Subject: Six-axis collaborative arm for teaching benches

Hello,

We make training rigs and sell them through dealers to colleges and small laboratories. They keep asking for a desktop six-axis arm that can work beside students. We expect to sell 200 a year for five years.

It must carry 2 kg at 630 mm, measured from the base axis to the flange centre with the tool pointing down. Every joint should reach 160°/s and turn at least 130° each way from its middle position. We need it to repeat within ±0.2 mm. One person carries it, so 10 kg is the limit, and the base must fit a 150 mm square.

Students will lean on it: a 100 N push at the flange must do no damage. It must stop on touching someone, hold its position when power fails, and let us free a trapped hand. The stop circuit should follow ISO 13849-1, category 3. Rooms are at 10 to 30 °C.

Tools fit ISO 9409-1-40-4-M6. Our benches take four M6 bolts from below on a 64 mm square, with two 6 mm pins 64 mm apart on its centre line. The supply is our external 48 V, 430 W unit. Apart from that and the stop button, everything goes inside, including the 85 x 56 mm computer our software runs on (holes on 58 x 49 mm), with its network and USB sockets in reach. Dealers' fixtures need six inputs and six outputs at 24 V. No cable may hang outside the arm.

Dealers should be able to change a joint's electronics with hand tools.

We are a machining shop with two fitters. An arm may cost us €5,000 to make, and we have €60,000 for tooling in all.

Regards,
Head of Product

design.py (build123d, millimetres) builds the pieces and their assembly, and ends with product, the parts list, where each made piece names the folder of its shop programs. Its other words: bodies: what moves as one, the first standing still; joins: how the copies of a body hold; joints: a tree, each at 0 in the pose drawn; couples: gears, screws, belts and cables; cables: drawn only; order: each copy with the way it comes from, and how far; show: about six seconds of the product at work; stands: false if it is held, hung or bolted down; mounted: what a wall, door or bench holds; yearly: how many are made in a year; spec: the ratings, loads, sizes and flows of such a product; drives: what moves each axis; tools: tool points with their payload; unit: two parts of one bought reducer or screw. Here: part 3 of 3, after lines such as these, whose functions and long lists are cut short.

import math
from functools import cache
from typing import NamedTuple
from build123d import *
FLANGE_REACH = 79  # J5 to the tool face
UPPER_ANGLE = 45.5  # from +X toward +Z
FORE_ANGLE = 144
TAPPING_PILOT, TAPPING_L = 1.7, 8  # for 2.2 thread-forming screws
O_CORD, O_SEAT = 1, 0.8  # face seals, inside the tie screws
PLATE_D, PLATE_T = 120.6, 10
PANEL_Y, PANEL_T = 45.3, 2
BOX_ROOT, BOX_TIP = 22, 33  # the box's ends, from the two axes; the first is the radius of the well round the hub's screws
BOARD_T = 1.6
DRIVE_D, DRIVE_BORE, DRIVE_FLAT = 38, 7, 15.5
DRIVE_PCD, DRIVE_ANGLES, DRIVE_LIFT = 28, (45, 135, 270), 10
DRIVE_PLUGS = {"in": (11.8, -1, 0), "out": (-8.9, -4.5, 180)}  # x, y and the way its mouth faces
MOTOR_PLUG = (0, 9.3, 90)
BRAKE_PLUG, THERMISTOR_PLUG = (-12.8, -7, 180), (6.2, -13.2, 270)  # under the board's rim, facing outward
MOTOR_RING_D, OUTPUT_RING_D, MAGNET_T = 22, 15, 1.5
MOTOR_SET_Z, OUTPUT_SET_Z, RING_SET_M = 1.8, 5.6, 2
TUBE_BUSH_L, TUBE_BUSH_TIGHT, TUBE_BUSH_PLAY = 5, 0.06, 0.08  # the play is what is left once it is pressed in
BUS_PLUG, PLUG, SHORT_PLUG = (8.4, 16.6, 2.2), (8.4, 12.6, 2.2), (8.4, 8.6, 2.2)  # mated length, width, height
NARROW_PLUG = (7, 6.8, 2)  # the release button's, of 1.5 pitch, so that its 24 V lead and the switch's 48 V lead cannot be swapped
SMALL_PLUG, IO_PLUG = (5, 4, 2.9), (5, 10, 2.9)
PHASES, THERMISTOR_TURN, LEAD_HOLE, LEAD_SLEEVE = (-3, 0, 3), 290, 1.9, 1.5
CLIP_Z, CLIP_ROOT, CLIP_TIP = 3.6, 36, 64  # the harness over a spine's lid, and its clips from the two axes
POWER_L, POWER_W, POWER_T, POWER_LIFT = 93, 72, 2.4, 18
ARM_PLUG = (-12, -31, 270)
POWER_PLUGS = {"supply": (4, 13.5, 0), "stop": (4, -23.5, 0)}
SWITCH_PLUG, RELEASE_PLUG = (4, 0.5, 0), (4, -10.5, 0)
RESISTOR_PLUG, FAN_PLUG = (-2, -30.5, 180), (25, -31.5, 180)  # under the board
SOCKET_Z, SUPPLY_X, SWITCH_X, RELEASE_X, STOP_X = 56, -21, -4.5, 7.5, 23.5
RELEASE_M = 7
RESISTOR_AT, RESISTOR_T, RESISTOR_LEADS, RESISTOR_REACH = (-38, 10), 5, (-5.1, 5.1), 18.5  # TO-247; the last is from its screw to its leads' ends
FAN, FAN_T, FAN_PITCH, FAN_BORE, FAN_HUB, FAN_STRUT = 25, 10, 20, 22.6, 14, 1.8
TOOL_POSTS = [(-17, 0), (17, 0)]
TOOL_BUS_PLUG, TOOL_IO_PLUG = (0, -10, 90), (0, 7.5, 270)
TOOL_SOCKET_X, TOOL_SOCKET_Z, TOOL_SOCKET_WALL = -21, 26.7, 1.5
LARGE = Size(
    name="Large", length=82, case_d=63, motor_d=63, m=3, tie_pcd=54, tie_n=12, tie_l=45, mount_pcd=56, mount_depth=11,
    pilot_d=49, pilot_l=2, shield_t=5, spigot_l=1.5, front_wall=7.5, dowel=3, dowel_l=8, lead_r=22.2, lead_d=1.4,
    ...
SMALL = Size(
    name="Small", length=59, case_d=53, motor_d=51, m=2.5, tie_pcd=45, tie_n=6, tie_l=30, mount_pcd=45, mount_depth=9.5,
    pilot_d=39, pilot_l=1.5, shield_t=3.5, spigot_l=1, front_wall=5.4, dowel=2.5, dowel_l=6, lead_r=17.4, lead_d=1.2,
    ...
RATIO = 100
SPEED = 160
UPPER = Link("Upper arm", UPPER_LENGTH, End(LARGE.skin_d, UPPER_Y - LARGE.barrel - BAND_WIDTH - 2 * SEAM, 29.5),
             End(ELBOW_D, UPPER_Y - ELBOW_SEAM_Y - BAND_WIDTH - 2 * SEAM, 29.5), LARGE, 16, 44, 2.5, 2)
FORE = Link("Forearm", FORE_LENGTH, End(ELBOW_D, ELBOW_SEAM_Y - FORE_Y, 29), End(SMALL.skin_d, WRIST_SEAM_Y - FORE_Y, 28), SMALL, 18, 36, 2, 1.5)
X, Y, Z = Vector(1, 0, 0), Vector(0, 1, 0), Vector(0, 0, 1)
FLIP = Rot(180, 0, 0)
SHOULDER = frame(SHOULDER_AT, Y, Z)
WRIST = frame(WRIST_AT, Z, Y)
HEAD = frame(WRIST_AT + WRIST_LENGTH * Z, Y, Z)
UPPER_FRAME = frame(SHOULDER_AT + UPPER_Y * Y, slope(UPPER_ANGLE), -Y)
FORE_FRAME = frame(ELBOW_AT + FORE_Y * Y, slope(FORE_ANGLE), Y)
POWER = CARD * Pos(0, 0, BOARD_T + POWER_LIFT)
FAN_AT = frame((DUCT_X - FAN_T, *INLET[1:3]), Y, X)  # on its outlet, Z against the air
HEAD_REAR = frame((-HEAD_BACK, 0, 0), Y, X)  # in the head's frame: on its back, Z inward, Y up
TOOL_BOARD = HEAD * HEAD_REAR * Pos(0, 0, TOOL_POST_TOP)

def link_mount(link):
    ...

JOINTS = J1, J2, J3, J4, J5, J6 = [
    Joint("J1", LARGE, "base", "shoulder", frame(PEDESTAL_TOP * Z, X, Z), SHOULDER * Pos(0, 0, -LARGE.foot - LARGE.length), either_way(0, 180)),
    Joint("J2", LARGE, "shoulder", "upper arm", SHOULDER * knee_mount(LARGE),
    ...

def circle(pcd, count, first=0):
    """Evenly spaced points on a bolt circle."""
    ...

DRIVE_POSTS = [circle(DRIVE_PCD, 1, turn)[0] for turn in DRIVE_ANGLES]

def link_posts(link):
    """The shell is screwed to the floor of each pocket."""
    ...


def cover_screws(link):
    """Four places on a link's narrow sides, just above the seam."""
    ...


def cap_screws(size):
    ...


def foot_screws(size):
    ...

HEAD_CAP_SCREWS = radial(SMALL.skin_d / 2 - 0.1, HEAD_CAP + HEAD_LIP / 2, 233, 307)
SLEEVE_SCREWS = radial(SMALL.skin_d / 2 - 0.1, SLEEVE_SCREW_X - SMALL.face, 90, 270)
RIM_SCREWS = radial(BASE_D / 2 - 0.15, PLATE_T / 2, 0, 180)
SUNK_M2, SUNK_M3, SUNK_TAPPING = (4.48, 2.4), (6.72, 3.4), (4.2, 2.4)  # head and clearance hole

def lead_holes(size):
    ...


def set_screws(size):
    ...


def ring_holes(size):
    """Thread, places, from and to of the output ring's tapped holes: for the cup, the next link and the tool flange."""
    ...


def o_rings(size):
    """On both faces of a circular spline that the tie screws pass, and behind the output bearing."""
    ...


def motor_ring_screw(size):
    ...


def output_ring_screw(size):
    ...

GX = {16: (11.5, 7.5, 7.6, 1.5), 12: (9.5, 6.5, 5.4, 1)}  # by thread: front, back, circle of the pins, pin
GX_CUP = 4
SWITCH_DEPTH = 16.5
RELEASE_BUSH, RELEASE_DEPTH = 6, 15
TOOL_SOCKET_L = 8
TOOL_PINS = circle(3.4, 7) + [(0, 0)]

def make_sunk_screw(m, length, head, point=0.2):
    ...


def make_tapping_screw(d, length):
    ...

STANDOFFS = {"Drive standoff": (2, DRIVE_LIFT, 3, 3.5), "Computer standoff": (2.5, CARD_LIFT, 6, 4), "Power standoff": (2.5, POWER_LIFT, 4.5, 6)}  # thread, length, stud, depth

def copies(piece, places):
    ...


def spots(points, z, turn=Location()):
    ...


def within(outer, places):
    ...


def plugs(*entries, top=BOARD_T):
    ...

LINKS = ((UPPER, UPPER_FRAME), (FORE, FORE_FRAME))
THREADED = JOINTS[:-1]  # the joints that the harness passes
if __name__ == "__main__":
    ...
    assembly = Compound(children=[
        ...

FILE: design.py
        *copies(make_tapping_screw(2.9, 9.5), [p for link, at in LINKS for p in within(at, spots(link_posts(link), link.spine_z - link.wall, FLIP))]),  # Post screw
        *copies(make_sunk_screw(2.2, TAPPING_L, SUNK_TAPPING[0], 1.2), [p for link, at in LINKS for p in within(at, cover_screws(link))]),  # Cover screw
        *copies(make_sunk_screw(2.2, TAPPING_L, SUNK_TAPPING[0], 1.2),
                within(SHOULDER, cap_screws(LARGE)) + within(WRIST, cap_screws(SMALL)) + within(HEAD * HEAD_REAR, HEAD_CAP_SCREWS)),  # Cap screw
        *copies(make_sunk_screw(2, 6, SUNK_M2[0]),
                within(SHOULDER, foot_screws(LARGE)) + within(WRIST, foot_screws(SMALL)) + within(HEAD, foot_screws(SMALL)) + within(J6.mount, SLEEVE_SCREWS)),  # Shell screw
        *copies(make_tapping_screw(2.2, 6.5), within(TOOL_BOARD, spots(TOOL_POSTS, BOARD_T))),  # Tool board screw
    ])


# ================================================================ cables
def point(place, *at):
    return (place * Pos(*at)).position


def way(place, *along):
    return point(place, *along) - place.position


def numbers(vector):
    return [round(v, 4) for v in vector]


BEND = 3.2  # radius of a wire's corners, in diameters


def cable(d, finish, *runs):
    """A wire along straight lines; each run is a body, a frame and corners in it."""
    corners = [(body, point(place, *at)) for body, place, points in runs for at in points]
    ways = [(b - a).normalized() for (_, a), (_, b) in zip(corners, corners[1:])]
    through = [(*corners[0], ways[0])]
    for (body, at), before, after in zip(corners[1:], ways, ways[1:]):
        lead = BEND * d * math.tan(math.radians(before.get_angle(after)) / 2)
        through += [(body, at - before * lead, before), (body, at + after * lead, after)] if lead > 0.3 else [(body, at, (before + after).normalized())]
    through.append((*corners[-1], ways[-1]))
    return {"d": d, "finish": finish, "through": [[body, numbers(at), numbers(along)] for body, at, along in through]}


CORE, THIN_CORE = 1.4, 0.7  # AWG 20 and AWG 26, finely stranded, in thin PTFE


class Core(NamedTuple):
    """One wire of the harness: pin is its place across a plug, u and v its place in the bundle, lean the angle of its slack loop over the drive board."""

    d: float
    finish: str
    pin: float
    u: float
    v: float
    lean: float = 90

CORES = [Core(THIN_CORE, "yellow plastic", -5, 1.15, -0.35), Core(THIN_CORE, "green plastic", -3, 1.15, 0.35),  # CAN; the pair's twist is not drawn
         Core(CORE, "black plastic", -1, 0, -0.7, 11), Core(CORE, "red plastic", 1, 0, 0.7, 28),  # 0 V and 48 V
         Core(THIN_CORE, "orange plastic", 3, -1.15, -0.35), Core(THIN_CORE, "brown plastic", 5, -1.15, 0.35)]  # brakes and 24 V
MOUTH_Z, POWER_MOUTH_Z = BOARD_T + PLUG[2] / 2, POWER_T + PLUG[2] / 2
(IN_X, IN_Y, _), (OUT_X, OUT_Y, _) = (point(place, BUS_PLUG[0] / 2, 0, 0) for place in plugs(*DRIVE_PLUGS.values()))


def harness(joint, following, core):
    """From one drive board in a loop, which gives its plug the stroke, into its grip; through the joint's tube and the second grip, along the link to the next board."""
    (d, _, pin, u, v, lean), size, place = core, following.size, following.board
    (across, up), far = circle(4 * BEND * d + 0.2, 1, lean)[0], OUT_X - BEND * d - 0.2
    y, z = OUT_Y - pin + across, MOUTH_Z + up
    start = [(OUT_X, OUT_Y - pin, MOUTH_Z), (far, OUT_Y - pin, MOUTH_Z), (far, y, z), (OUT_X + 3, y, z), (u, v, max(z, MOUTH_Z + 3)), (u, v, -12)]
    link = next((link for link, at in LINKS if following.mount == at * link_mount(link)), None)
    if link:
        inside = (joint.output.position - place.position).dot(way(place, 0, 0, 1)) - 10
        clipped, turn = link.spine_z - link.lid_z + size.brake_back - DRIVE_LIFT + CLIP_Z + u, IN_X + 5
        points = [(link.length + u, v, inside), (link.length + u, v, clipped), (BOX_TIP - 2, v, clipped)]
    else:
        axis, turn = size.face + size.brake_back - DRIVE_LIFT + u, max(size.brake_d / 2 + 5, DRIVE_D / 2 + 3)
        points = [(size.foot + 10, v, axis), (size.foot - 1, v, axis), (turn, v, axis + 2.5)]
    end = [(turn, IN_Y + pin, MOUTH_Z), (IN_X, IN_Y + pin, MOUTH_Z)]
    return cable(core.d, core.finish, (joint.on, joint.board, start), (joint.moves, place, points + end))


def joint_leads(joint):
    size, low, reach = joint.size, -SMALL_PLUG[2] / 2, SMALL_PLUG[0] / 2
    winding, (hole_x, hole_y) = size.brake_back - DRIVE_LIFT - size.winding_z, lead_holes(size)[-1]
    phases = [[(u, size.lead_r, winding), (u, size.lead_r, MOUTH_Z), (u, MOTOR_PLUG[1] + PLUG[0] / 2, MOUTH_Z)] for u in PHASES]
    x, y, _ = BRAKE_PLUG
    rim = 1.5 - size.brake_d / 2
    coil = [[(rim, u, -DRIVE_LIFT), (rim, u, 2 - DRIVE_LIFT), (x - reach - 2.5, y + u, low - 4.5), (x - reach - 2.5, y + u, low), (x - reach, y + u, low)] for u in (-0.5, 0.5)]
    x, y, _ = THERMISTOR_PLUG
    sensor = [[(hole_x + u, hole_y, winding), (hole_x + u, hole_y, low - 6), (x + u, y - reach - 3, low), (x + u, y - reach, low)] for u in (-0.35, 0.35)]
    return [cable(d, finish, (joint.on, joint.board, run))
            for d, finish, runs in ((size.lead_d, "blue plastic", phases), (THIN_CORE, "orange plastic", coil), (0.6, "white plastic", sensor)) for run in runs]


def panel_lead(x, z, depth, plug, side, finish, sizes=PLUG, d=CORE):
    """From a solder cup or tab behind the port panel down to its plug on the power board, in an S that gives the slack to plug it."""
    end = point(POWER, plug[0] + sizes[0] / 2, plug[1] - side, POWER_T + sizes[2] / 2)
    y = PANEL_Y - depth
    return cable(d, finish, ("base", Location(), [(x, y, z), (x, y - 5, z), (end.X, y - 6, end.Z + 5.5), tuple(end + 1.5 * Y), tuple(end)]))


def base_leads():
    leads = []
    for x, thread, plug in ((SUPPLY_X, 16, "supply"), (STOP_X, 12, "stop")):
        _, back, pcd, _ = GX[thread]
        for (u, v), side in zip(circle(pcd, 4, 45), (1, -1, -3, 3)):
            leads.append(panel_lead(x + u, SOCKET_Z + v, back + GX_CUP, POWER_PLUGS[plug], side, "red plastic" if u > 0 else "black plastic"))
    for u in (-2, 2):
        leads.append(panel_lead(SWITCH_X, SOCKET_Z + u, SWITCH_DEPTH - PANEL_T, SWITCH_PLUG, u / 2, "brown plastic"))
    for u, side in ((-2, -0.75), (2, 0.75)):
        leads.append(panel_lead(RELEASE_X + u, SOCKET_Z, RELEASE_DEPTH, RELEASE_PLUG, side, "orange plastic", NARROW_PLUG, THIN_CORE))
    for u, side in zip(RESISTOR_LEADS, (-1, 1)):  # over the plate, under the computer
        (x, y), (px, py, _), z = RESISTOR_AT, RESISTOR_PLUG, PLATE_T + RESISTOR_T / 2
        end, lane = point(POWER, px - PLUG[0] / 2, py + side, -PLUG[2] / 2), y - RESISTOR_REACH - 6 + side
        run = [(x + u, y - RESISTOR_REACH, z), (x + u, lane, z), (end.X + 3, lane, z), (end.X, lane, end.Z), tuple(end)]
        leads.append(cable(CORE, "white plastic", ("base", Location(), run)))
    for u, finish in ((-0.5, "black plastic"), (0.5, "red plastic")):
        start, end = point(FAN_AT, FAN / 2 - 0.6, u, 0), point(POWER, FAN_PLUG[0] - SMALL_PLUG[0] / 2, FAN_PLUG[1] - u, -SMALL_PLUG[2] / 2)
        leads.append(cable(THIN_CORE, finish, ("base", Location(), [tuple(start), (end.X, start.Y, start.Z), (end.X, start.Y, end.Z), tuple(end)])))
    for core in CORES:  # a loop in the side window between the pillars
        start, end = point(POWER, ARM_PLUG[0] + core.pin, ARM_PLUG[1] - BUS_PLUG[0] / 2, POWER_MOUTH_Z), point(J1.board, IN_X, IN_Y + core.pin, MOUTH_Z)
        leads.append(cable(core.d, core.finish, ("base", Location(), [tuple(start), tuple(start + 16 * X), (start.X + 16, end.Y, end.Z), tuple(end)])))
    return leads


def head_leads():
    """Each makes a service loop between the two boards, so that the head cap comes 45 out with its plugs in."""
    to_board, leads = TOOL_BOARD.inverse(), []
    for core in CORES:
        x, y, z = point(to_board * J6.board, OUT_X, OUT_Y - core.pin, MOUTH_Z)
        middle, pin, shift, mouth = (z + MOUTH_Z) / 2, TOOL_BUS_PLUG[0] - core.pin, -core.pin / 5, TOOL_BUS_PLUG[1] + BUS_PLUG[0] / 2
        top, outer, inner = y + 5 + shift, 19.5 + shift, 10.2 + shift
        loop = [(x, y, z), (x, top, z), (outer, top, middle), (outer, shift - 14, middle), (inner, shift - 14, middle), (inner, mouth + 6 - shift, middle),
                (pin, mouth + 6 - shift, MOUTH_Z), (pin, mouth, MOUTH_Z)]
        leads.append(cable(core.d, core.finish, ("head", TOOL_BOARD, loop)))
    _, y, z = point(to_board * HEAD, TOOL_SOCKET_X, 0, TOOL_SOCKET_Z - TOOL_SOCKET_L)
    mouth, low = TOOL_IO_PLUG[1] - IO_PLUG[0] / 2, BOARD_T + IO_PLUG[2] / 2
    for k, (u, v) in enumerate(sorted(TOOL_PINS)):
        pin = k - 3.5
        loop = [(u, y, z + v), (u, y - 3, z + v), (u - 16, y - 3, z + v + 2), (u - 16, mouth - 8, z + v + 2), (pin, mouth - 8, low), (pin, mouth, low)]
        leads.append(cable(THIN_CORE, "grey plastic", ("head", TOOL_BOARD, loop)))
    return leads


# ================================================================ pieces
ALUMINIUM, STEEL, WHITE = "aluminium 6061-T6", "steel C45", "#ececf2 paint"
MADE = {
    (ALUMINIUM, "anodised aluminium"): ["Pedestal", "Shoulder bracket", "Wrist bracket", "Upper arm hub", "Forearm hub", "Upper arm spine", "Forearm spine", "Tool flange",
                                        "Large end shield", "Large motor housing", "Large gear housing", "Small end shield", "Small motor housing", "Small gear housing"],
    (STEEL, "steel"): ["Large rotor shaft", "Small rotor shaft", "Large cup clamp", "Small cup clamp"],
    (STEEL, "zinc steel"): ["Base plate", "Pillar"],
    ("stainless steel 304", "stainless steel"): ["Large cable tube", "Small cable tube"],
    ("aluminium 5052-H32", "dark grey paint"): ["Port panel"],
    ("aluminium 5052-H32", "anodised aluminium"): ["Upper arm lid", "Forearm lid"],
    ("acetal (POM)", "black plastic"): ["Cable bush"],
    ("PC-ABS V0", "#a3a5a8 plastic"): ["Base cover"],
    ("PA12", "black plastic"): ["Fan duct"],
    ("PC-ABS", WHITE): ["Column sleeve", "Upper arm shell", "Upper arm cover", "Forearm shell", "Forearm cover"],
    ("PA12", WHITE): ["Shoulder shell", "Shoulder cap", "Wrist shell", "Wrist cap", "Head shell", "Head cap", "Head sleeve", "Shoulder band", "Elbow band", "Wrist band"],
    ("FR4", "green plastic"): ["Drive board", "Power board", "Tool board"],
}
STANDARD = {
    "Small spline screw": "ISO4762 M2.5x10", "Shield screw": "ISO4762 M2x8", "Drive board screw": "ISO4762 M2x4", "Pillar screw": "ISO4762 M5x16",
    "Power board screw": "ISO4762 M2.5x6", "Panel screw": "ISO4762 M3x8", "Resistor screw": "ISO4762 M3x12", "Column screw": "ISO4762 M2x8",
    "Rim screw": "ISO10642 M3x8", "Large mount screw": "ISO4762 M3x30", "Large bracket screw": "ISO4762 M3x20", "Small mount screw": "ISO4762 M2.5x25",
    "Small bracket screw": "ISO4762 M2.5x16", "Large output screw": "ISO4762 M4x12", "Upper arm hub screw": "ISO4762 M4x40", "Forearm hub screw": "ISO4762 M4x30",
    "Small output screw": "ISO4762 M3x6", "Flange screw": "ISO4762 M3x8", "Lid screw": "ISO7380 M3x6", "Encoder set screw": "ISO4026 M2x3",
    "Post screw": "TAPPING 2.9x9.5", "Shell screw": "ISO10642 M2x6", "Cheek screw": "ISO4762 M3x25", "Tool board screw": "TAPPING 2.2x6.5",
    "Duct screw": "ISO4762 M2.5x10", "Fan screw": "TAPPING 2.2x16",
}
BRIGHT = {"Shell screw": "nickel", "Encoder set screw": "stainless steel"}  # A4 beside the encoder's magnet
PITCH = {2: 0.4, 2.5: 0.45, 3: 0.5, 4: 0.7, 5: 0.8, 6: 1}


def bought(name, material, finish, grams, threads=()):
    return {"bought": name, "material": material, "finish": finish, "grams": grams, **({"threads": list(threads)} if threads else {})}


def thread(d, start, end, male=False, pitch=None):
    return {"male": male, "d": d, "pitch": pitch or PITCH[d], "from": numbers(start), "to": numbers(end)}


def tapped(d, points, start, end):
    return [thread(d, (x, y, start), (x, y, end)) for x, y in points]


def joint_pieces(size, gear, motor, roller, ball, brake, rings):
    """Each unit is its name as sold, then the grams of its parts."""
    cam_threads = [thread(size.set_m, point(p, 0, 0, (size.shaft_d - size.cam_hub_d) / 2), p.position) for p in set_screws(size)]
    ring_threads = [hole for holes in ring_holes(size) for hole in tapped(*holes)]

    def set_thread(bore, d, z):
        return [thread(RING_SET_M, (bore / 2, 0, size.brake_l + z), (d / 2, 0, size.brake_l + z))]

    pieces = {
        "circular spline": bought(gear[0], "cast iron", "grey steel", gear[1]),
        "flexspline": bought(gear[0], "alloy steel", "bright steel", gear[2]),
        "wave generator": bought(gear[0], "bearing steel", "bright steel", gear[3], cam_threads),
        "stator": bought(motor[0], "laminated silicon steel", "steel", motor[1]),
        "windings": bought(motor[0], "copper, potted", "copper", motor[2]),
        "rotor": bought(motor[0], "steel ring with neodymium magnets", "nickel", motor[3]),
        "output bearing outer": bought(roller[0], "bearing steel", "ground steel", roller[1]),
        "output bearing inner": bought(roller[0], "bearing steel", "ground steel", roller[2], ring_threads),
        "rotor bearing outer": bought(ball[0], "bearing steel", "ground steel", ball[1]),
        "rotor bearing inner": bought(ball[0], "bearing steel", "ground steel", ball[2]),
        "brake": bought(brake[0], "mild steel S235", "zinc steel", brake[1], tapped(2, DRIVE_POSTS, size.brake_l, size.brake_l - 4.2)),
        "brake disc": bought(brake[0], "steel hub, disc with linings", "black linings", brake[2]),
        "motor encoder ring": bought(f"reflective absolute encoder code disc {MOTOR_RING_D}, on an aluminium hub, bore {size.shaft_d}", "aluminium", "aluminium", rings[0],
                                     set_thread(size.shaft_d, MOTOR_RING_D, MOTOR_SET_Z)),
        "output encoder ring": bought(f"encoder ring magnet {OUTPUT_RING_D} x {MAGNET_T}, diametrically magnetised, on an aluminium carrier, bore {size.tube_d}", "aluminium, neodymium", "nickel",
                                      rings[1], set_thread(size.tube_d, OUTPUT_RING_D, OUTPUT_SET_Z)),
        "tube bush": bought(f"dry-running plastic plain bush {size.tube_d} x {size.tube_bush_d} x {TUBE_BUSH_L}, bore D11 once pressed in", "acetal (POM)", "yellow plastic",
                            round(size.tube_bush_d / 60, 1)),
        "lip seal": bought(f"slim rotary lip seal, shaft {size.ring_d}", "rubber NBR", "black rubber", 0.6),
        "V-ring": bought(f"V-ring seal, shaft {size.tube_d}", "rubber NBR", "black rubber", 0.1),
        "cable liner": bought(f"silicone sleeving, {size.tube_d - 1} outside, 0.2 wall", "silicone", "white rubber", round(size.tube_d / 18, 1)),
        "lead sleeve": bought(f"silicone sleeving, {LEAD_SLEEVE} bore, {size.name.lower()} cut", "silicone", "white rubber", 0.02),
        "O-ring": {"bought": f"ORING {size.o_ring}x{O_CORD}"},
        "shim": bought(f"bearing shim ring {size.ball_d - 0.2} x {size.shim_bore}, from a set of 0.1 to 0.5", "spring steel", "bright steel", round(size.ball_d / 120, 1)),
        "tie screw": {"bought": f"ISO4762 M{size.m}x{size.tie_l}"},
        "cup screw": {"bought": f"ISO4762 M{size.cup_m}x{size.cup_screw_l}"},
        "brake screw": {"bought": f"ISO4762 M{size.brake_m}x{size.brake_screw_l}"},
        "set screw": {"bought": f"ISO4026 M{size.set_m}x{size.set_m + 1}"},
        "dowel": {"bought": f"ISO2338 {size.dowel}x{size.dowel_l}"},
    }
    return {f"{size.name} {name}": entry for name, entry in pieces.items()}


def socket_pieces(piece, name, d, pitch, start, end, grams):
    return {piece: bought(name, "brass, nickel plated", "nickel", grams, [thread(d, start * Z, end * Z, True, pitch)]),
            f"{piece} nut": bought(f"panel nut M{d} x {pitch}, 2 thick", "brass, nickel plated", "nickel", round(d / 12, 1), [thread(d, 0 * Z, 2 * Z, False, pitch)])}


TWO_POLE, FOUR_POLE, SIX_POLE = (bought(f"latching wire-to-board connector with keyed plug, {poles} poles, 2 mm pitch, 6.5 A", "PA6", "black plastic", (poles + 1) / 10) for poles in (2, 4, 6))
FINE_PLUG = bought("wire-to-board connector with keyed plug, 2 poles, 1 mm pitch, 1 A", "PA6", "white plastic", 0.1)
PLASTIC_SCREW = bought(f"countersunk thread-forming screw for plastics 2.2 x {TAPPING_L}", "steel", "nickel", 0.25, [thread(2.2, -1 * Z, -TAPPING_L * Z, True, -0.98)])
COMPUTER, LED_MODULE = "Raspberry Pi 4 single-board computer, 5 V", "ESP32 button module with 5 x 5 LED matrix, 24 x 24, 5 V"
BASE_FAN = "axial fan 25 x 25 x 10, 5 V, 4 m3/h"
PIECES = {
    **{name: {"folder": name.lower().replace(" ", "_"), "material": material, "finish": finish} for (material, finish), names in MADE.items() for name in names},
    **{name: {"bought": standard, "finish": BRIGHT.get(name, "blackened steel")} for name, standard in STANDARD.items()},
    # Hollow gear sets, output bearings, slim brakes and lip seals are their makers' versions for robot joints; teeth, rollers and springs are not drawn
    **joint_pieces(LARGE, gear=("strain wave reducer, high-torque cup component set 17, 100 to 1, 31 N m, hollow cam, boss for M5", 75, 30, 45),
                   motor=("frameless torque motor 50 x 14, bore 26, 0.42 N m, 48 V, with thermistor", 69.3, 43, 48.8),
                   roller=("bolted crossed roller bearing 11 x 60 x 15.6, for gear size 17", 115, 150), ball=("sealed ball bearing 6803-2RS, 17 x 26 x 5", 5, 3),
                   brake=("slim spring-applied brake 0.45 N m, 24 V, bore 15, 41 x 17", 111, 11), rings=(4.9, 2.5)),
    **joint_pieces(SMALL, gear=("strain wave reducer, cup component set 11, 100 to 1, 5 N m, hollow cam, boss for M2.5", 24, 9, 17),
                   motor=("frameless torque motor 40 x 8, bore 17, 0.1 N m, 48 V, with thermistor", 29.5, 30, 22.4),
                   roller=("bolted crossed roller bearing 8 x 50 x 10, for gear size 11", 47, 70), ball=("ball bearing 6701-2RS, 12 x 18 x 4", 2, 1.2),
                   brake=("slim spring-applied brake 0.08 N m, 24 V, bore 10, 32 x 10", 40, 4), rings=(4.9, 2.8)),
    **{name: bought(f"male-female hexagon standoff M{m} x {length} + {stud}, brass", "brass", "brass", round(0.026 * m * m * length, 1),
                    [thread(m, 0 * Z, -stud * Z, True), thread(m, length * Z, (length - depth) * Z)]) for name, (m, length, stud, depth) in STANDOFFS.items()},
    **socket_pieces("Supply socket", "GX aviation connector, 16 mm panel socket, 4 pins, 125 V, 5 A", 16, 1, 0, GX[16][0], 11),
    **socket_pieces("Stop socket", "GX aviation connector, 12 mm panel socket, 4 pins, 125 V, 5 A", 12, 1, 0, GX[12][0], 6),
    **socket_pieces("Tool socket", "circular connector M8, 8 pins, panel socket, front mount, 30 V, 1.5 A", 8, 0.5, 0, -TOOL_SOCKET_L, 4),
    **socket_pieces("Release button", "momentary push button, 7 mm panel bush, 1-pole, 3 A", RELEASE_M, 0.75, 0, RELEASE_BUSH, 3),
    "Drive plug": SIX_POLE, "Arm plug": SIX_POLE, "Tool bus plug": SIX_POLE, "Motor plug": FOUR_POLE, "Power plug": FOUR_POLE, "Two-pole plug": TWO_POLE,
    "Release plug": bought("latching wire-to-board connector with keyed plug, 2 poles, 1.5 mm pitch, 3 A", "PA6", "black plastic", 0.2),
    "Brake plug": FINE_PLUG, "Thermistor plug": FINE_PLUG, "Fan plug": FINE_PLUG,
    "Tool IO plug": bought("wire-to-board connector with keyed plug, 8 poles, 1 mm pitch, 1 A", "PA6", "white plastic", 0.2),
    "Encoder reader": bought("TMR angle sensor chip MA600, 15 bit, QFN 3 x 3", "epoxy", "black plastic", 0.03),
    "Disc reader": bought("reflective absolute optical encoder chip iC-PZ2656, QFN 5 x 5", "epoxy", "black plastic", 0.06),
    "Harness clip": bought("self-adhesive cable clamp 12 x 16, for a 3 mm bundle", "PA6", "white plastic", 0.5),
    "Harness grip": bought("slit strain-relief grommet for a 7 mm hole and a 3 mm bundle", "rubber NBR", "black rubber", 0.15),
    "Cover screw": PLASTIC_SCREW, "Cap screw": PLASTIC_SCREW,
    "Computer": bought(COMPUTER, "FR4", "green plastic", 30),
    "Computer ports": bought(COMPUTER, "steel", "nickel", 16),
    "Heat sink": bought("self-adhesive heat sink 20 x 20 x 10", "aluminium", "black anodised aluminium", 5),
    "Stacking header": bought("tall pin socket 2 x 20, 2.54 pitch", "PA6", "black plastic", 6),
    "IO terminal": bought("pluggable terminal block, 8 poles, 3.5 mm pitch, 8 A, with low push-in plug FMC 1,5/8-ST-3,5", "PA6", "#4fa860 plastic", 8),
    "Power switch": bought("rectangular rocker switch 15 x 10.5, cut-out 13.5 x 8.5, 1-pole, 3 A", "pa66", "black plastic", 1.9),
    "Clamp resistor": bought("thick-film power resistor TO-247, 20 ohm, 100 W, insulated back", "ceramic", "black plastic", 4),
    "Fan frame": bought(BASE_FAN, "PBT-GF30", "black plastic", 4),
    "Fan rotor": bought(BASE_FAN, "PBT-GF30", "black plastic", 3),
    "Signal header": bought("pin header connector, 5 contacts, 2.54 pitch", "brass, PBT", "black plastic", 0.3),
    "Supply header": bought("pin header connector, 4 contacts, 2.54 pitch", "brass, PBT", "black plastic", 0.25),
    "LED button": bought(LED_MODULE, "PC", "light grey plastic", 12),
    "LED window": bought(LED_MODULE, "PC", "#8cffd6 plastic", 1),
}


# ================================================================ bodies, joins and order of assembly
def batch(piece, count, index=0):
    """Names of the index-th set of count copies."""
    return [f"{piece}-{index * count + k + 1}" for k in range(count)]


def of(joint, piece, count=1):
    """That joint's copies of a piece, which either all six joints share or the three of its size."""
    index = [j.name for j in JOINTS].index(joint.name)
    return batch(piece, count, index) if piece in PIECES else batch(f"{joint.size.name} {piece}", count, index % 3)


def members(joint, counts):
    return [name for piece, count in counts.items() for name in of(joint, piece, count)]


def grips(joint):
    """In the drive board and in the output."""
    return of(joint, "Harness grip", 2) if joint in THREADED else []


DRIVE_PARTS = {"Encoder reader": 1, "Disc reader": 1, "Drive plug": 2, "Motor plug": 1, "Brake plug": 1, "Thermistor plug": 1}


def fixed_side(joint):
    size = joint.size
    return members(joint, {
        "end shield": 1, "motor housing": 1, "gear housing": 1, "stator": 1, "windings": 1, "rotor bearing outer": 2, "circular spline": 1, "output bearing outer": 1,
        "lip seal": 1, "O-ring": len(o_rings(size)), "shim": 1, "lead sleeve": 4, "brake": 1,
        "tie screw": size.tie_n, "spline screw": 0 if size.through_spline else size.tie_n, "brake screw": 3, "Shield screw": 2,
        "Drive board": 1, **DRIVE_PARTS, "Drive standoff": 3, "Drive board screw": 3}) + of(joint, "dowel", 2)[:1] + grips(joint)[:1]


def output_side(joint):
    return members(joint, {"output bearing inner": 1, "flexspline": 1, "cup clamp": 1, "cup screw": 6, "cable tube": 1, "cable liner": 1, "V-ring": 1, "output encoder ring": 1,
                           "Cable bush": 1}) + of(joint, "dowel", 2)[1:] + of(joint, "Encoder set screw", 2)[1:] + grips(joint)[1:]


def rotor_side(joint):
    return members(joint, {"rotor shaft": 1, "rotor": 1, "rotor bearing inner": 2, "wave generator": 1, "set screw": 2, "brake disc": 1, "motor encoder ring": 1,
                           "tube bush": 1}) + of(joint, "Encoder set screw", 2)[:1]


def link_side(link, index):
    return [*(f"{link.name} {piece}-1" for piece in ("hub", "spine", "lid", "shell", "cover")), f"Large dowel-{7 + index}", *batch(f"{link.name} hub screw", 6),
            *batch("Lid screw", 8, index), *batch("Post screw", 3, index), *batch("Cover screw", 4, index), *batch("Harness clip", 2, index)]


def knee_screws(index):
    return batch("Shell screw", 2, index) + batch("Cap screw", 2, index)


HEADERS = ["Signal header-1", "Supply header-1"]
SHOULDER_SCREWS = batch("Large bracket screw", 2) + batch("Cheek screw", 4)

# The bands lie captive between two shells and can turn; each is listed with the link that it rides on
BODIES = {
    "base": ["Base plate-1"],
    "shoulder": [*output_side(J1), *fixed_side(J2), "Shoulder bracket-1", "Shoulder shell-1", "Shoulder cap-1", "Shoulder band-2", *knee_screws(0),
                 *batch("Large output screw", 6), *SHOULDER_SCREWS],
    "upper arm": [*output_side(J2), *fixed_side(J3), *link_side(UPPER, 0), "Elbow band-1", *batch("Large mount screw", 6, 1)],
    "forearm": [*output_side(J3), *fixed_side(J4), *link_side(FORE, 1), "Wrist band-1", *batch("Small mount screw", 6)],
    "wrist": [*output_side(J4), *fixed_side(J5), "Wrist bracket-1", "Wrist shell-1", "Wrist cap-1", "Wrist band-2", *knee_screws(1),
              *of(J4, "output screw", 4), *batch("Small bracket screw", 6)],
    "head": [*output_side(J5), *fixed_side(J6), "Wrist bracket-2", "Head shell-1", "Head cap-1", "Head sleeve-1", *knee_screws(2), *batch("Shell screw", 2, 3),
             *of(J5, "output screw", 4), *batch("Small bracket screw", 6, 1), "LED button-1", "LED window-1", "Tool board-1", "Tool bus plug-1", "Tool IO plug-1",
             "Tool socket-1", "Tool socket nut-1", *HEADERS, *batch("Tool board screw", 2)],
    "flange": [*output_side(J6), "Tool flange-1", *batch("Flange screw", 6)],
    **{f"{joint.name} rotor": rotor_side(joint) for joint in JOINTS},
}


def joint_joins(joint):
    def one(piece):
        return of(joint, piece)[0]

    inner, dowel = (of(joint, piece, 2) for piece in ("rotor bearing inner", "dowel"))
    bonded = [("stator", "motor housing"), ("rotor", "rotor shaft"), ("cable tube", "cup clamp"), ("cable liner", "cable tube")]
    pressed = [(inner[0], "rotor shaft"), (inner[1], "rotor shaft"), (one("tube bush"), "rotor shaft"), (dowel[0], "end shield"), (dowel[1], "output bearing inner"),
               (one("Cable bush"), "output bearing inner"), (one("lip seal"), "output bearing outer"), (one("V-ring"), "cable tube"), *zip(grips(joint), ("Drive board", "Cable bush"))]
    # Of each plug only the socket is soldered
    return [*([one(a), one(b), "glue"] for a, b in bonded), *([a, one("end shield"), "glue"] for a in of(joint, "lead sleeve", 4)),
            *([a, one(b), "press"] for a, b in pressed), *([a, one("Drive board"), "solder"] for a in members(joint, DRIVE_PARTS))]


ON_POWER_BOARD = [*batch("IO terminal", 2), *batch("Power plug", 2), "Arm plug-1", "Two-pole plug-1", "Release plug-1"]
UNDER_POWER_BOARD = ["Stacking header-1", "Two-pole plug-2", "Fan plug-1"]
JOINS = [
    *(join for joint in JOINTS for join in joint_joins(joint)),
    ["Large dowel-7", "Upper arm hub-1", "press"], ["Large dowel-8", "Forearm hub-1", "press"],
    *([name, f"{link.name} lid-1", "glue"] for index, (link, _) in enumerate(LINKS) for name in [f"{link.name} spine-1", *batch("Harness clip", 2, index)]),
    *([name, "Power board-1", "solder"] for name in ON_POWER_BOARD + UNDER_POWER_BOARD),
    *([name, "Tool board-1", "solder"] for name in ("Tool bus plug-1", "Tool IO plug-1", *HEADERS)),
    *([name, "LED button-1", "press"] for name in HEADERS),  # the button's sockets grip the pins
    ["Computer ports-1", "Computer-1", "solder"], ["Heat sink-1", "Computer-1", "glue"], ["Power switch-1", "Port panel-1", "snap"],
]


def put(names, side=None, travel=30):
    step = {"put": [names] if isinstance(names, str) else names}
    return step if side is None else {**step, "from": numbers(side), "travel": travel}


def group(name, *sequence):
    return {"group": name, "steps": list(sequence)}


def screw_in(names, outer, places):
    """Screws that each come along their own axis."""
    return [put(name, way(outer * place, 0, 0, 1), 12) for name, place in zip(names, places)]


def joint_order(joint):
    """Builds one joint on the bench, as a group of its name."""
    size, name = joint.size, joint.name
    front, back = way(joint.mount, 0, 0, 1), way(joint.mount, 0, 0, -1)
    outer, inner, dowel = (of(joint, piece, 2) for piece in ("rotor bearing outer", "rotor bearing inner", "dowel"))
    *spline_seals, race_seal = of(joint, "O-ring", len(o_rings(size)))
    ring_screws = screw_in(of(joint, "Encoder set screw", 2), joint.rear, motor_ring_screw(size) + output_ring_screw(size))

    def fit(piece, side, travel=30, count=1):
        return put(of(joint, piece, count), side, travel)

    if size.through_spline:
        spline = [put(spline_seals[1], back, 110), fit("circular spline", back, 110)]
    else:
        spline = [fit("circular spline", back, 110), fit("spline screw", back, 30, size.tie_n)]
    return [
        group(f"{name} tube", put(of(joint, "cup clamp")), fit("cable tube", back)),
        group(f"{name} gear", put(of(joint, "output bearing outer") + of(joint, "output bearing inner")), fit("lip seal", front),
              fit("flexspline", back), put(f"@{name} tube", back, 50), fit("cup screw", back, 45, 6), fit("V-ring", back, 100),
              fit("cable liner", front, 120), fit("Cable bush", front), put(dowel[1], front), put(race_seal, back, 110), fit("gear housing", back, 110), *spline),
        group(f"{name} shaft", put(of(joint, "rotor shaft")), fit("tube bush", back), fit("rotor", front, 50), put([outer[0], inner[0]], back, 40), put([outer[1], inner[1]], front)),
        group(f"{name} motor", put(of(joint, "motor housing")), put(of(joint, "stator") + of(joint, "windings"), back, 40), put(f"@{name} shaft", back, 60),
              fit("shim", back, 40), fit("end shield", back, 40), fit("Shield screw", back, 40, 2), fit("lead sleeve", back, 30, 4), put(dowel[0], back),
              fit("wave generator", front), *screw_in(of(joint, "set screw", 2), joint.mount, set_screws(size)), *(put(seal, front) for seal in spline_seals[:1])),
        group(f"{name} board", put(of(joint, "Drive board")), *(fit(part, front, 10) for part in ("Encoder reader", "Disc reader", "Brake plug", "Thermistor plug")),
              fit("Drive plug", back, 10, 2), fit("Motor plug", back, 10)),
        group(name, put(f"@{name} gear"), put(f"@{name} motor", back, 110), fit("tie screw", front, 60, size.tie_n),
              put(of(joint, "brake") + of(joint, "brake disc"), back), fit("brake screw", back, 30, 3), fit("motor encoder ring", back), fit("output encoder ring", back),
              *ring_screws, fit("Drive standoff", back, 20, 3), put(f"@{name} board", back), fit("Drive board screw", back, 20, 3),
              *(put(grip, side, 10) for grip, side in zip(grips(joint), (back, front)))),
    ]


def base_order():
    return [
        group("power board", put("Power board-1"), put(ON_POWER_BOARD, Z), put(UNDER_POWER_BOARD, -Z)),
        group("port panel", put("Port panel-1"), *(step for part in ("Supply socket", "Stop socket", "Release button") for step in (put(f"{part}-1", -Y), put(f"{part} nut-1", Y))),
              put("Power switch-1", Y)),
        group("fan", put("Fan duct-1"), put(["Fan frame-1", "Fan rotor-1"], -X), put(batch("Fan screw", 2), -X)),
        group("pedestal", put("Pedestal-1"), put("@J1", Z, 40), put(batch("Large mount screw", 6), -Z, 45)),
        put("Base plate-1"), put(batch("Computer standoff", 4), Z), put(["Computer-1", "Computer ports-1"], Z), put("Heat sink-1", Z), put(batch("Power standoff", 4), Z),
        put("Clamp resistor-1", Z), put("Resistor screw-1", Z), put("@power board", Z), put(batch("Power board screw", 4), Z), put("@fan", Z, 40), put(batch("Duct screw", 2), Z, 40),
        put("@port panel", Y), put(batch("Panel screw", 2), Y),  # its four plugs go in now, from above, while the base is open
        put(batch("Pillar", 4), Z, 40), put(batch("Pillar screw", 4), -Z), put("@pedestal", Z), put(batch("Pillar screw", 4, 1), Z),  # J1's feed is plugged at the board's edge
        put(batch("Panel screw", 2, 1), Y), put("Column sleeve-1", Z, 110), put(batch("Column screw", 4), Z, 110),
        put("Base cover-1", Z, 190), *screw_in(batch("Rim screw", 2), Location(), RIM_SCREWS), put("Shoulder band-1", Z),
    ]


def knee_order(place, joint, following, bracket, shell, screws, index):
    """A bracket on one joint, the shell over it, and the next joint through the shell's barrel."""
    up, along, size = way(place, 0, 0, 1), way(place, 1, 0, 0), joint.size
    return [put(bracket, up), put(of(joint, "output screw", size.out_n), up, 90), put(shell, up, 90), *screw_in(batch("Shell screw", 2, index), place, foot_screws(size)),
            put(f"@{following.name}", along, 110), put(screws, -along, 60)]


def cap_order(place, size, cap, index):
    return [put(cap, way(place, 0, 0, 1), 80), *screw_in(batch("Cap screw", 2, index), place, cap_screws(size))]


def link_order(link, place, following, screws, index):
    """Hub, shell and spine from the cover's side, the next joint through the far barrel, then the cover."""
    out = way(place, 0, 0, -1)
    return [
        group(f"{link.name} box", put(f"{link.name} spine-1"), put(f"{link.name} lid-1", out), put(batch("Lid screw", 8, index), out), put(batch("Harness clip", 2, index), out)),
        group(link.name, put(f"{link.name} shell-1"), put(f"@{link.name} box", out), put(batch("Post screw", 3, index), out, 45)),
        put(f"{link.name} hub-1", out), put(f"Large dowel-{7 + index}", out), put(f"@{link.name}", out, 40), put(batch(f"{link.name} hub screw", 6), out, 55),
        put(f"@{following.name}", -out, 110), put(screws, out, 45),
        put(f"{link.name} cover-1", out), *screw_in(batch("Cover screw", 4, index), place, cover_screws(link)),
    ]


def head_order():
    return [
        put("Head sleeve-1", Y, 40), *screw_in(batch("Shell screw", 2, 3), J6.mount, SLEEVE_SCREWS), put("Tool flange-1", Y), put(batch("Flange screw", 6), Y),
        put("Tool socket-1", Z), {"put": ["Tool socket nut-1"], "path": [[0, 0, TOOL_SOCKET_WALL - TOOL_SOCKET_L - 0.2], [0, -30, 0]]},
        group("tool board", put("Tool board-1"), put(["Tool bus plug-1", "Tool IO plug-1"], Y), put(HEADERS, -Y), put(["LED button-1", "LED window-1"], -Y)),
        group("head cap", put("Head cap-1"), put("@tool board", Y), put(batch("Tool board screw", 2), Y)),
        put("@head cap", -Y), *screw_in(batch("Cap screw", 2, 2), HEAD * HEAD_REAR, HEAD_CAP_SCREWS),
    ]


# The joints' screws are class 12.9 with sealing threadlocker: M2.5 at 1.2 N m, M3 at 2 N m (1.3 on the small outputs), M4 at 4.5 N m, the cup's M5 at 10 N m.
# The cable tube is pushed home in the cup clamp, and its bond cures in a vee block before the gear is built.
# The gear is built standing on its output: the round cup and the circular spline are meshed in plain view, and centred by seats that were turned in one chucking.
# The cam goes in last, on the finished motor, whose shaft is turned slowly as it enters. The tie screws are tightened crosswise; an even no-load current proves the mesh.
# Each joint gets its harness on the bench: the crimped wires are threaded through the tube, latched into their plug, gripped at both ends and tested.
# On the arm it is only plugged: the finished plug on its tail passes the cable way of bracket or hub.
# For service the base cover slides up the column, J1's feed is unplugged, and the base plate comes off below with boards and panel, which bares J1's drive board.
# Each cap and link cover bares a drive board and its joint's six mounting screws. With its plugs, grip and three screws out, the board slips off the harness by its slot.
# Encoder rings, brake and gear are bench work: the crimps of one plug are unlatched and the harness is drawn out, then two set screws free the rings.
ORDER = [
    *(step for joint in JOINTS for step in joint_order(joint)),
    *base_order(),
    *knee_order(SHOULDER, J1, J2, "Shoulder bracket-1", "Shoulder shell-1", SHOULDER_SCREWS, 0),
    *cap_order(SHOULDER, LARGE, "Shoulder cap-1", 0), put("Shoulder band-2", Y),
    *link_order(UPPER, UPPER_FRAME, J3, batch("Large mount screw", 6, 1), 0), put("Elbow band-1", -Y),
    *link_order(FORE, FORE_FRAME, J4, batch("Small mount screw", 6), 1), put("Wrist band-1", Y),
    *knee_order(WRIST, J4, J5, "Wrist bracket-1", "Wrist shell-1", batch("Small bracket screw", 6), 1),
    *cap_order(WRIST, SMALL, "Wrist cap-1", 1), put("Wrist band-2", Z),
    *knee_order(HEAD, J5, J6, "Wrist bracket-2", "Head shell-1", batch("Small bracket screw", 6, 1), 2),
    *head_order(),
]


def tool_down(swing, upper, fore, spin):
    """Joint values with the links at those angles over the table and the flange facing down."""
    return {"J1": swing, "J2": UPPER_ANGLE - upper, "J3": fore - upper - FORE_ANGLE + UPPER_ANGLE, "J4": fore - FORE_ANGLE - 90, "J5": 90, "J6": spin}


product = {
    "name": "Six-axis desktop collaborative arm",
    "yearly": 200,
    "pieces": PIECES,
    "bodies": BODIES,
    "joins": JOINS,
    "joints": [
        *({"name": j.name, "type": "hinge", "on": j.on, "moves": j.moves, "at": numbers(point(j.mount, 0, 0, j.size.roller_z)),
           "axis": numbers(way(j.mount, 0, 0, 1)), "range": list(j.limits)} for j in JOINTS),
        *({"name": f"{j.name} rotor", "type": "hinge", "on": j.on, "moves": f"{j.name} rotor", "at": numbers(point(j.mount, 0, 0, j.size.stack_z)),
           "axis": numbers(way(j.mount, 0, 0, 1))} for j in JOINTS),
    ],
    "couples": [{"follows": f"{j.name} rotor", "drive": j.name, "ratio": -RATIO, "between": of(j, "wave generator") + of(j, "flexspline"), "unit": True} for j in JOINTS],

    "drives": [{"joint": j.name, "by": of(j, "stator") + of(j, "rotor"), "rated": j.size.rated, "peak": j.size.peak, "speed": SPEED, "brake": True} for j in JOINTS],
    "tools": [{"on": "Tool flange-1", "at": numbers(point(HEAD, FLANGE_REACH, 0, 0)), "payload_kg": 2}],
    # Rails
    #   48 V, 9 A: outside supply > supply socket (two pins a pole) > power board, 10 A fuse
    #   48 V arm, 6.3 A: two stop relays in series, soft start, diode and fuse on the power board > harness > the six motor bridges in a row
    #       lifting the payload at full speed takes 4 A; the controller keeps the sum of the drives under the fuse's rating
    #       its capacitor, suppressor and chopper (52 V, 135 W in bursts, against 80 W of braking) lie behind the fuse and need no other supply
    #   brakes, 2 A: 48 V from behind the stop relays, or 24 V while the release button is held > harness > the six brake switches
    #   24 V, 2.5 A: converter on the power board, behind the power switch > stop circuit, release button,
    #       and, fused at 1.5 A, harness > the drive boards' logic and the tool board: encoders, bus, light and gripper stay on in a stop
    #   the user's 24 V: two current-limited converters on the power board, both read by the computer: 0.3 A > the six outputs (50 mA each); 0.5 A > the six inputs and the terminals
    #   5 V, 3 A: converter on the power board, behind the power switch > stacking header > computer; and by two leads > fan
    #       the fan draws about 2.8 m3/h through inlet and duct, over heat sink and converters, and out by outlet and port panel: the base's 10 W warm it by 11 K at most
    #   7 V, 5 V and 3.3 V, 0.15 A: converter and regulators on each drive board > its gate driver; its disc reader; its controller, clock, bus transceiver and magnet reader
    #   5 V, 0.25 A, and 3.3 V: converter and regulator on the tool board > LED button; its controller and transceivers. Tool socket: 24 V, 0.5 A
    # Loads and signals
    #   motors J1 to J3 (4.4 A, limited to 6.5 A) and J4 to J6 (1.4 A, limited to 1.9 A for the gear): three leads each, to the bridge on the joint's drive board
    #   thermistor in each winding: two leads to the drive board, which brakes the joint and cuts its current at 110 C
    #   brakes (by pulses: 24 V and 0.25 A to lift, 8 V to stay open): two leads each, to the brake switch on the drive board; they close when their rail drops
    #   release button (1.5 A at most): two leads to a plug of its own size on the power board; held during a stop it lifts the brakes while the bridges stay dead, and the shorted motors damp the arm
    #   encoders: two readers soldered under each drive board, facing the rings on rotor shaft and cable tube. The optical one gives the rotor's angle, absolute within a turn;
    #       the magnetic one, calibrated against it, only picks that turn at power-up: this needs 1.8 degrees, and the tube's play and heat cost 1.3 at most
    #   stop button: outside, two contacts > stop socket > four leads > two channels, on 24 V and on 0 V, each with a force-guided relay of its own
    #       either relay cuts the drives; the computer reads both channels, and a new start passes both relays' break contacts to a trigger that switches both coils at once
    #   clamp resistor, on heat paste on the base plate: two leads to the chopper; a guard drops both relays when it conducts for 0.7 s or is open
    #   CAN: computer > power board > the twisted pair of the harness > every drive board and the tool board
    #   tool socket: eight leads to the tool board: 24 V, 0 V, two inputs, two outputs and RS-485
    #   monitor and the base's RS-485: over the network, or by adapters in the USB sockets
    "cables": [
        *base_leads(),
        *(harness(joint, following, core) for joint, following in zip(JOINTS, JOINTS[1:]) for core in CORES),
        *(lead for joint in JOINTS for lead in joint_leads(joint)),
        *head_leads(),
    ],
    "order": ORDER,
    "show": [
        {"light": True, "seconds": 0.4},
        {"move": tool_down(15, 108, 230, 0), "seconds": 1.1},
        {"move": tool_down(15, 143, 255, 0), "seconds": 0.7},
        {"move": tool_down(15, 108, 230, 0), "seconds": 0.7},
        {"move": tool_down(180, 130, 175, 174), "seconds": 1.5},
        {"move": tool_down(180, 160, 210, 174), "seconds": 0.7},
        {"move": tool_down(180, 130, 175, 120), "seconds": 0.6},
        {"move": {j.name: 0 for j in JOINTS}, "seconds": 1.5},
    ],
    "stands": False,
    "mounted": ["Base plate-1"],  # by four M6 bolts and two dowels from under the bench
    "spec": {"grams": 8800, "volts": 48, "watts": 430,
             "loads": [{"on": "Tool flange-1", "newtons": 20, "way": [0, 0, -1]}, {"on": "Tool flange-1", "newtons": 100, "way": [0, -1, 0]},  # payload, and a hand's push
                       *({"joint": j.name, "newton_metres": j.size.peak} for j in JOINTS)]},
}
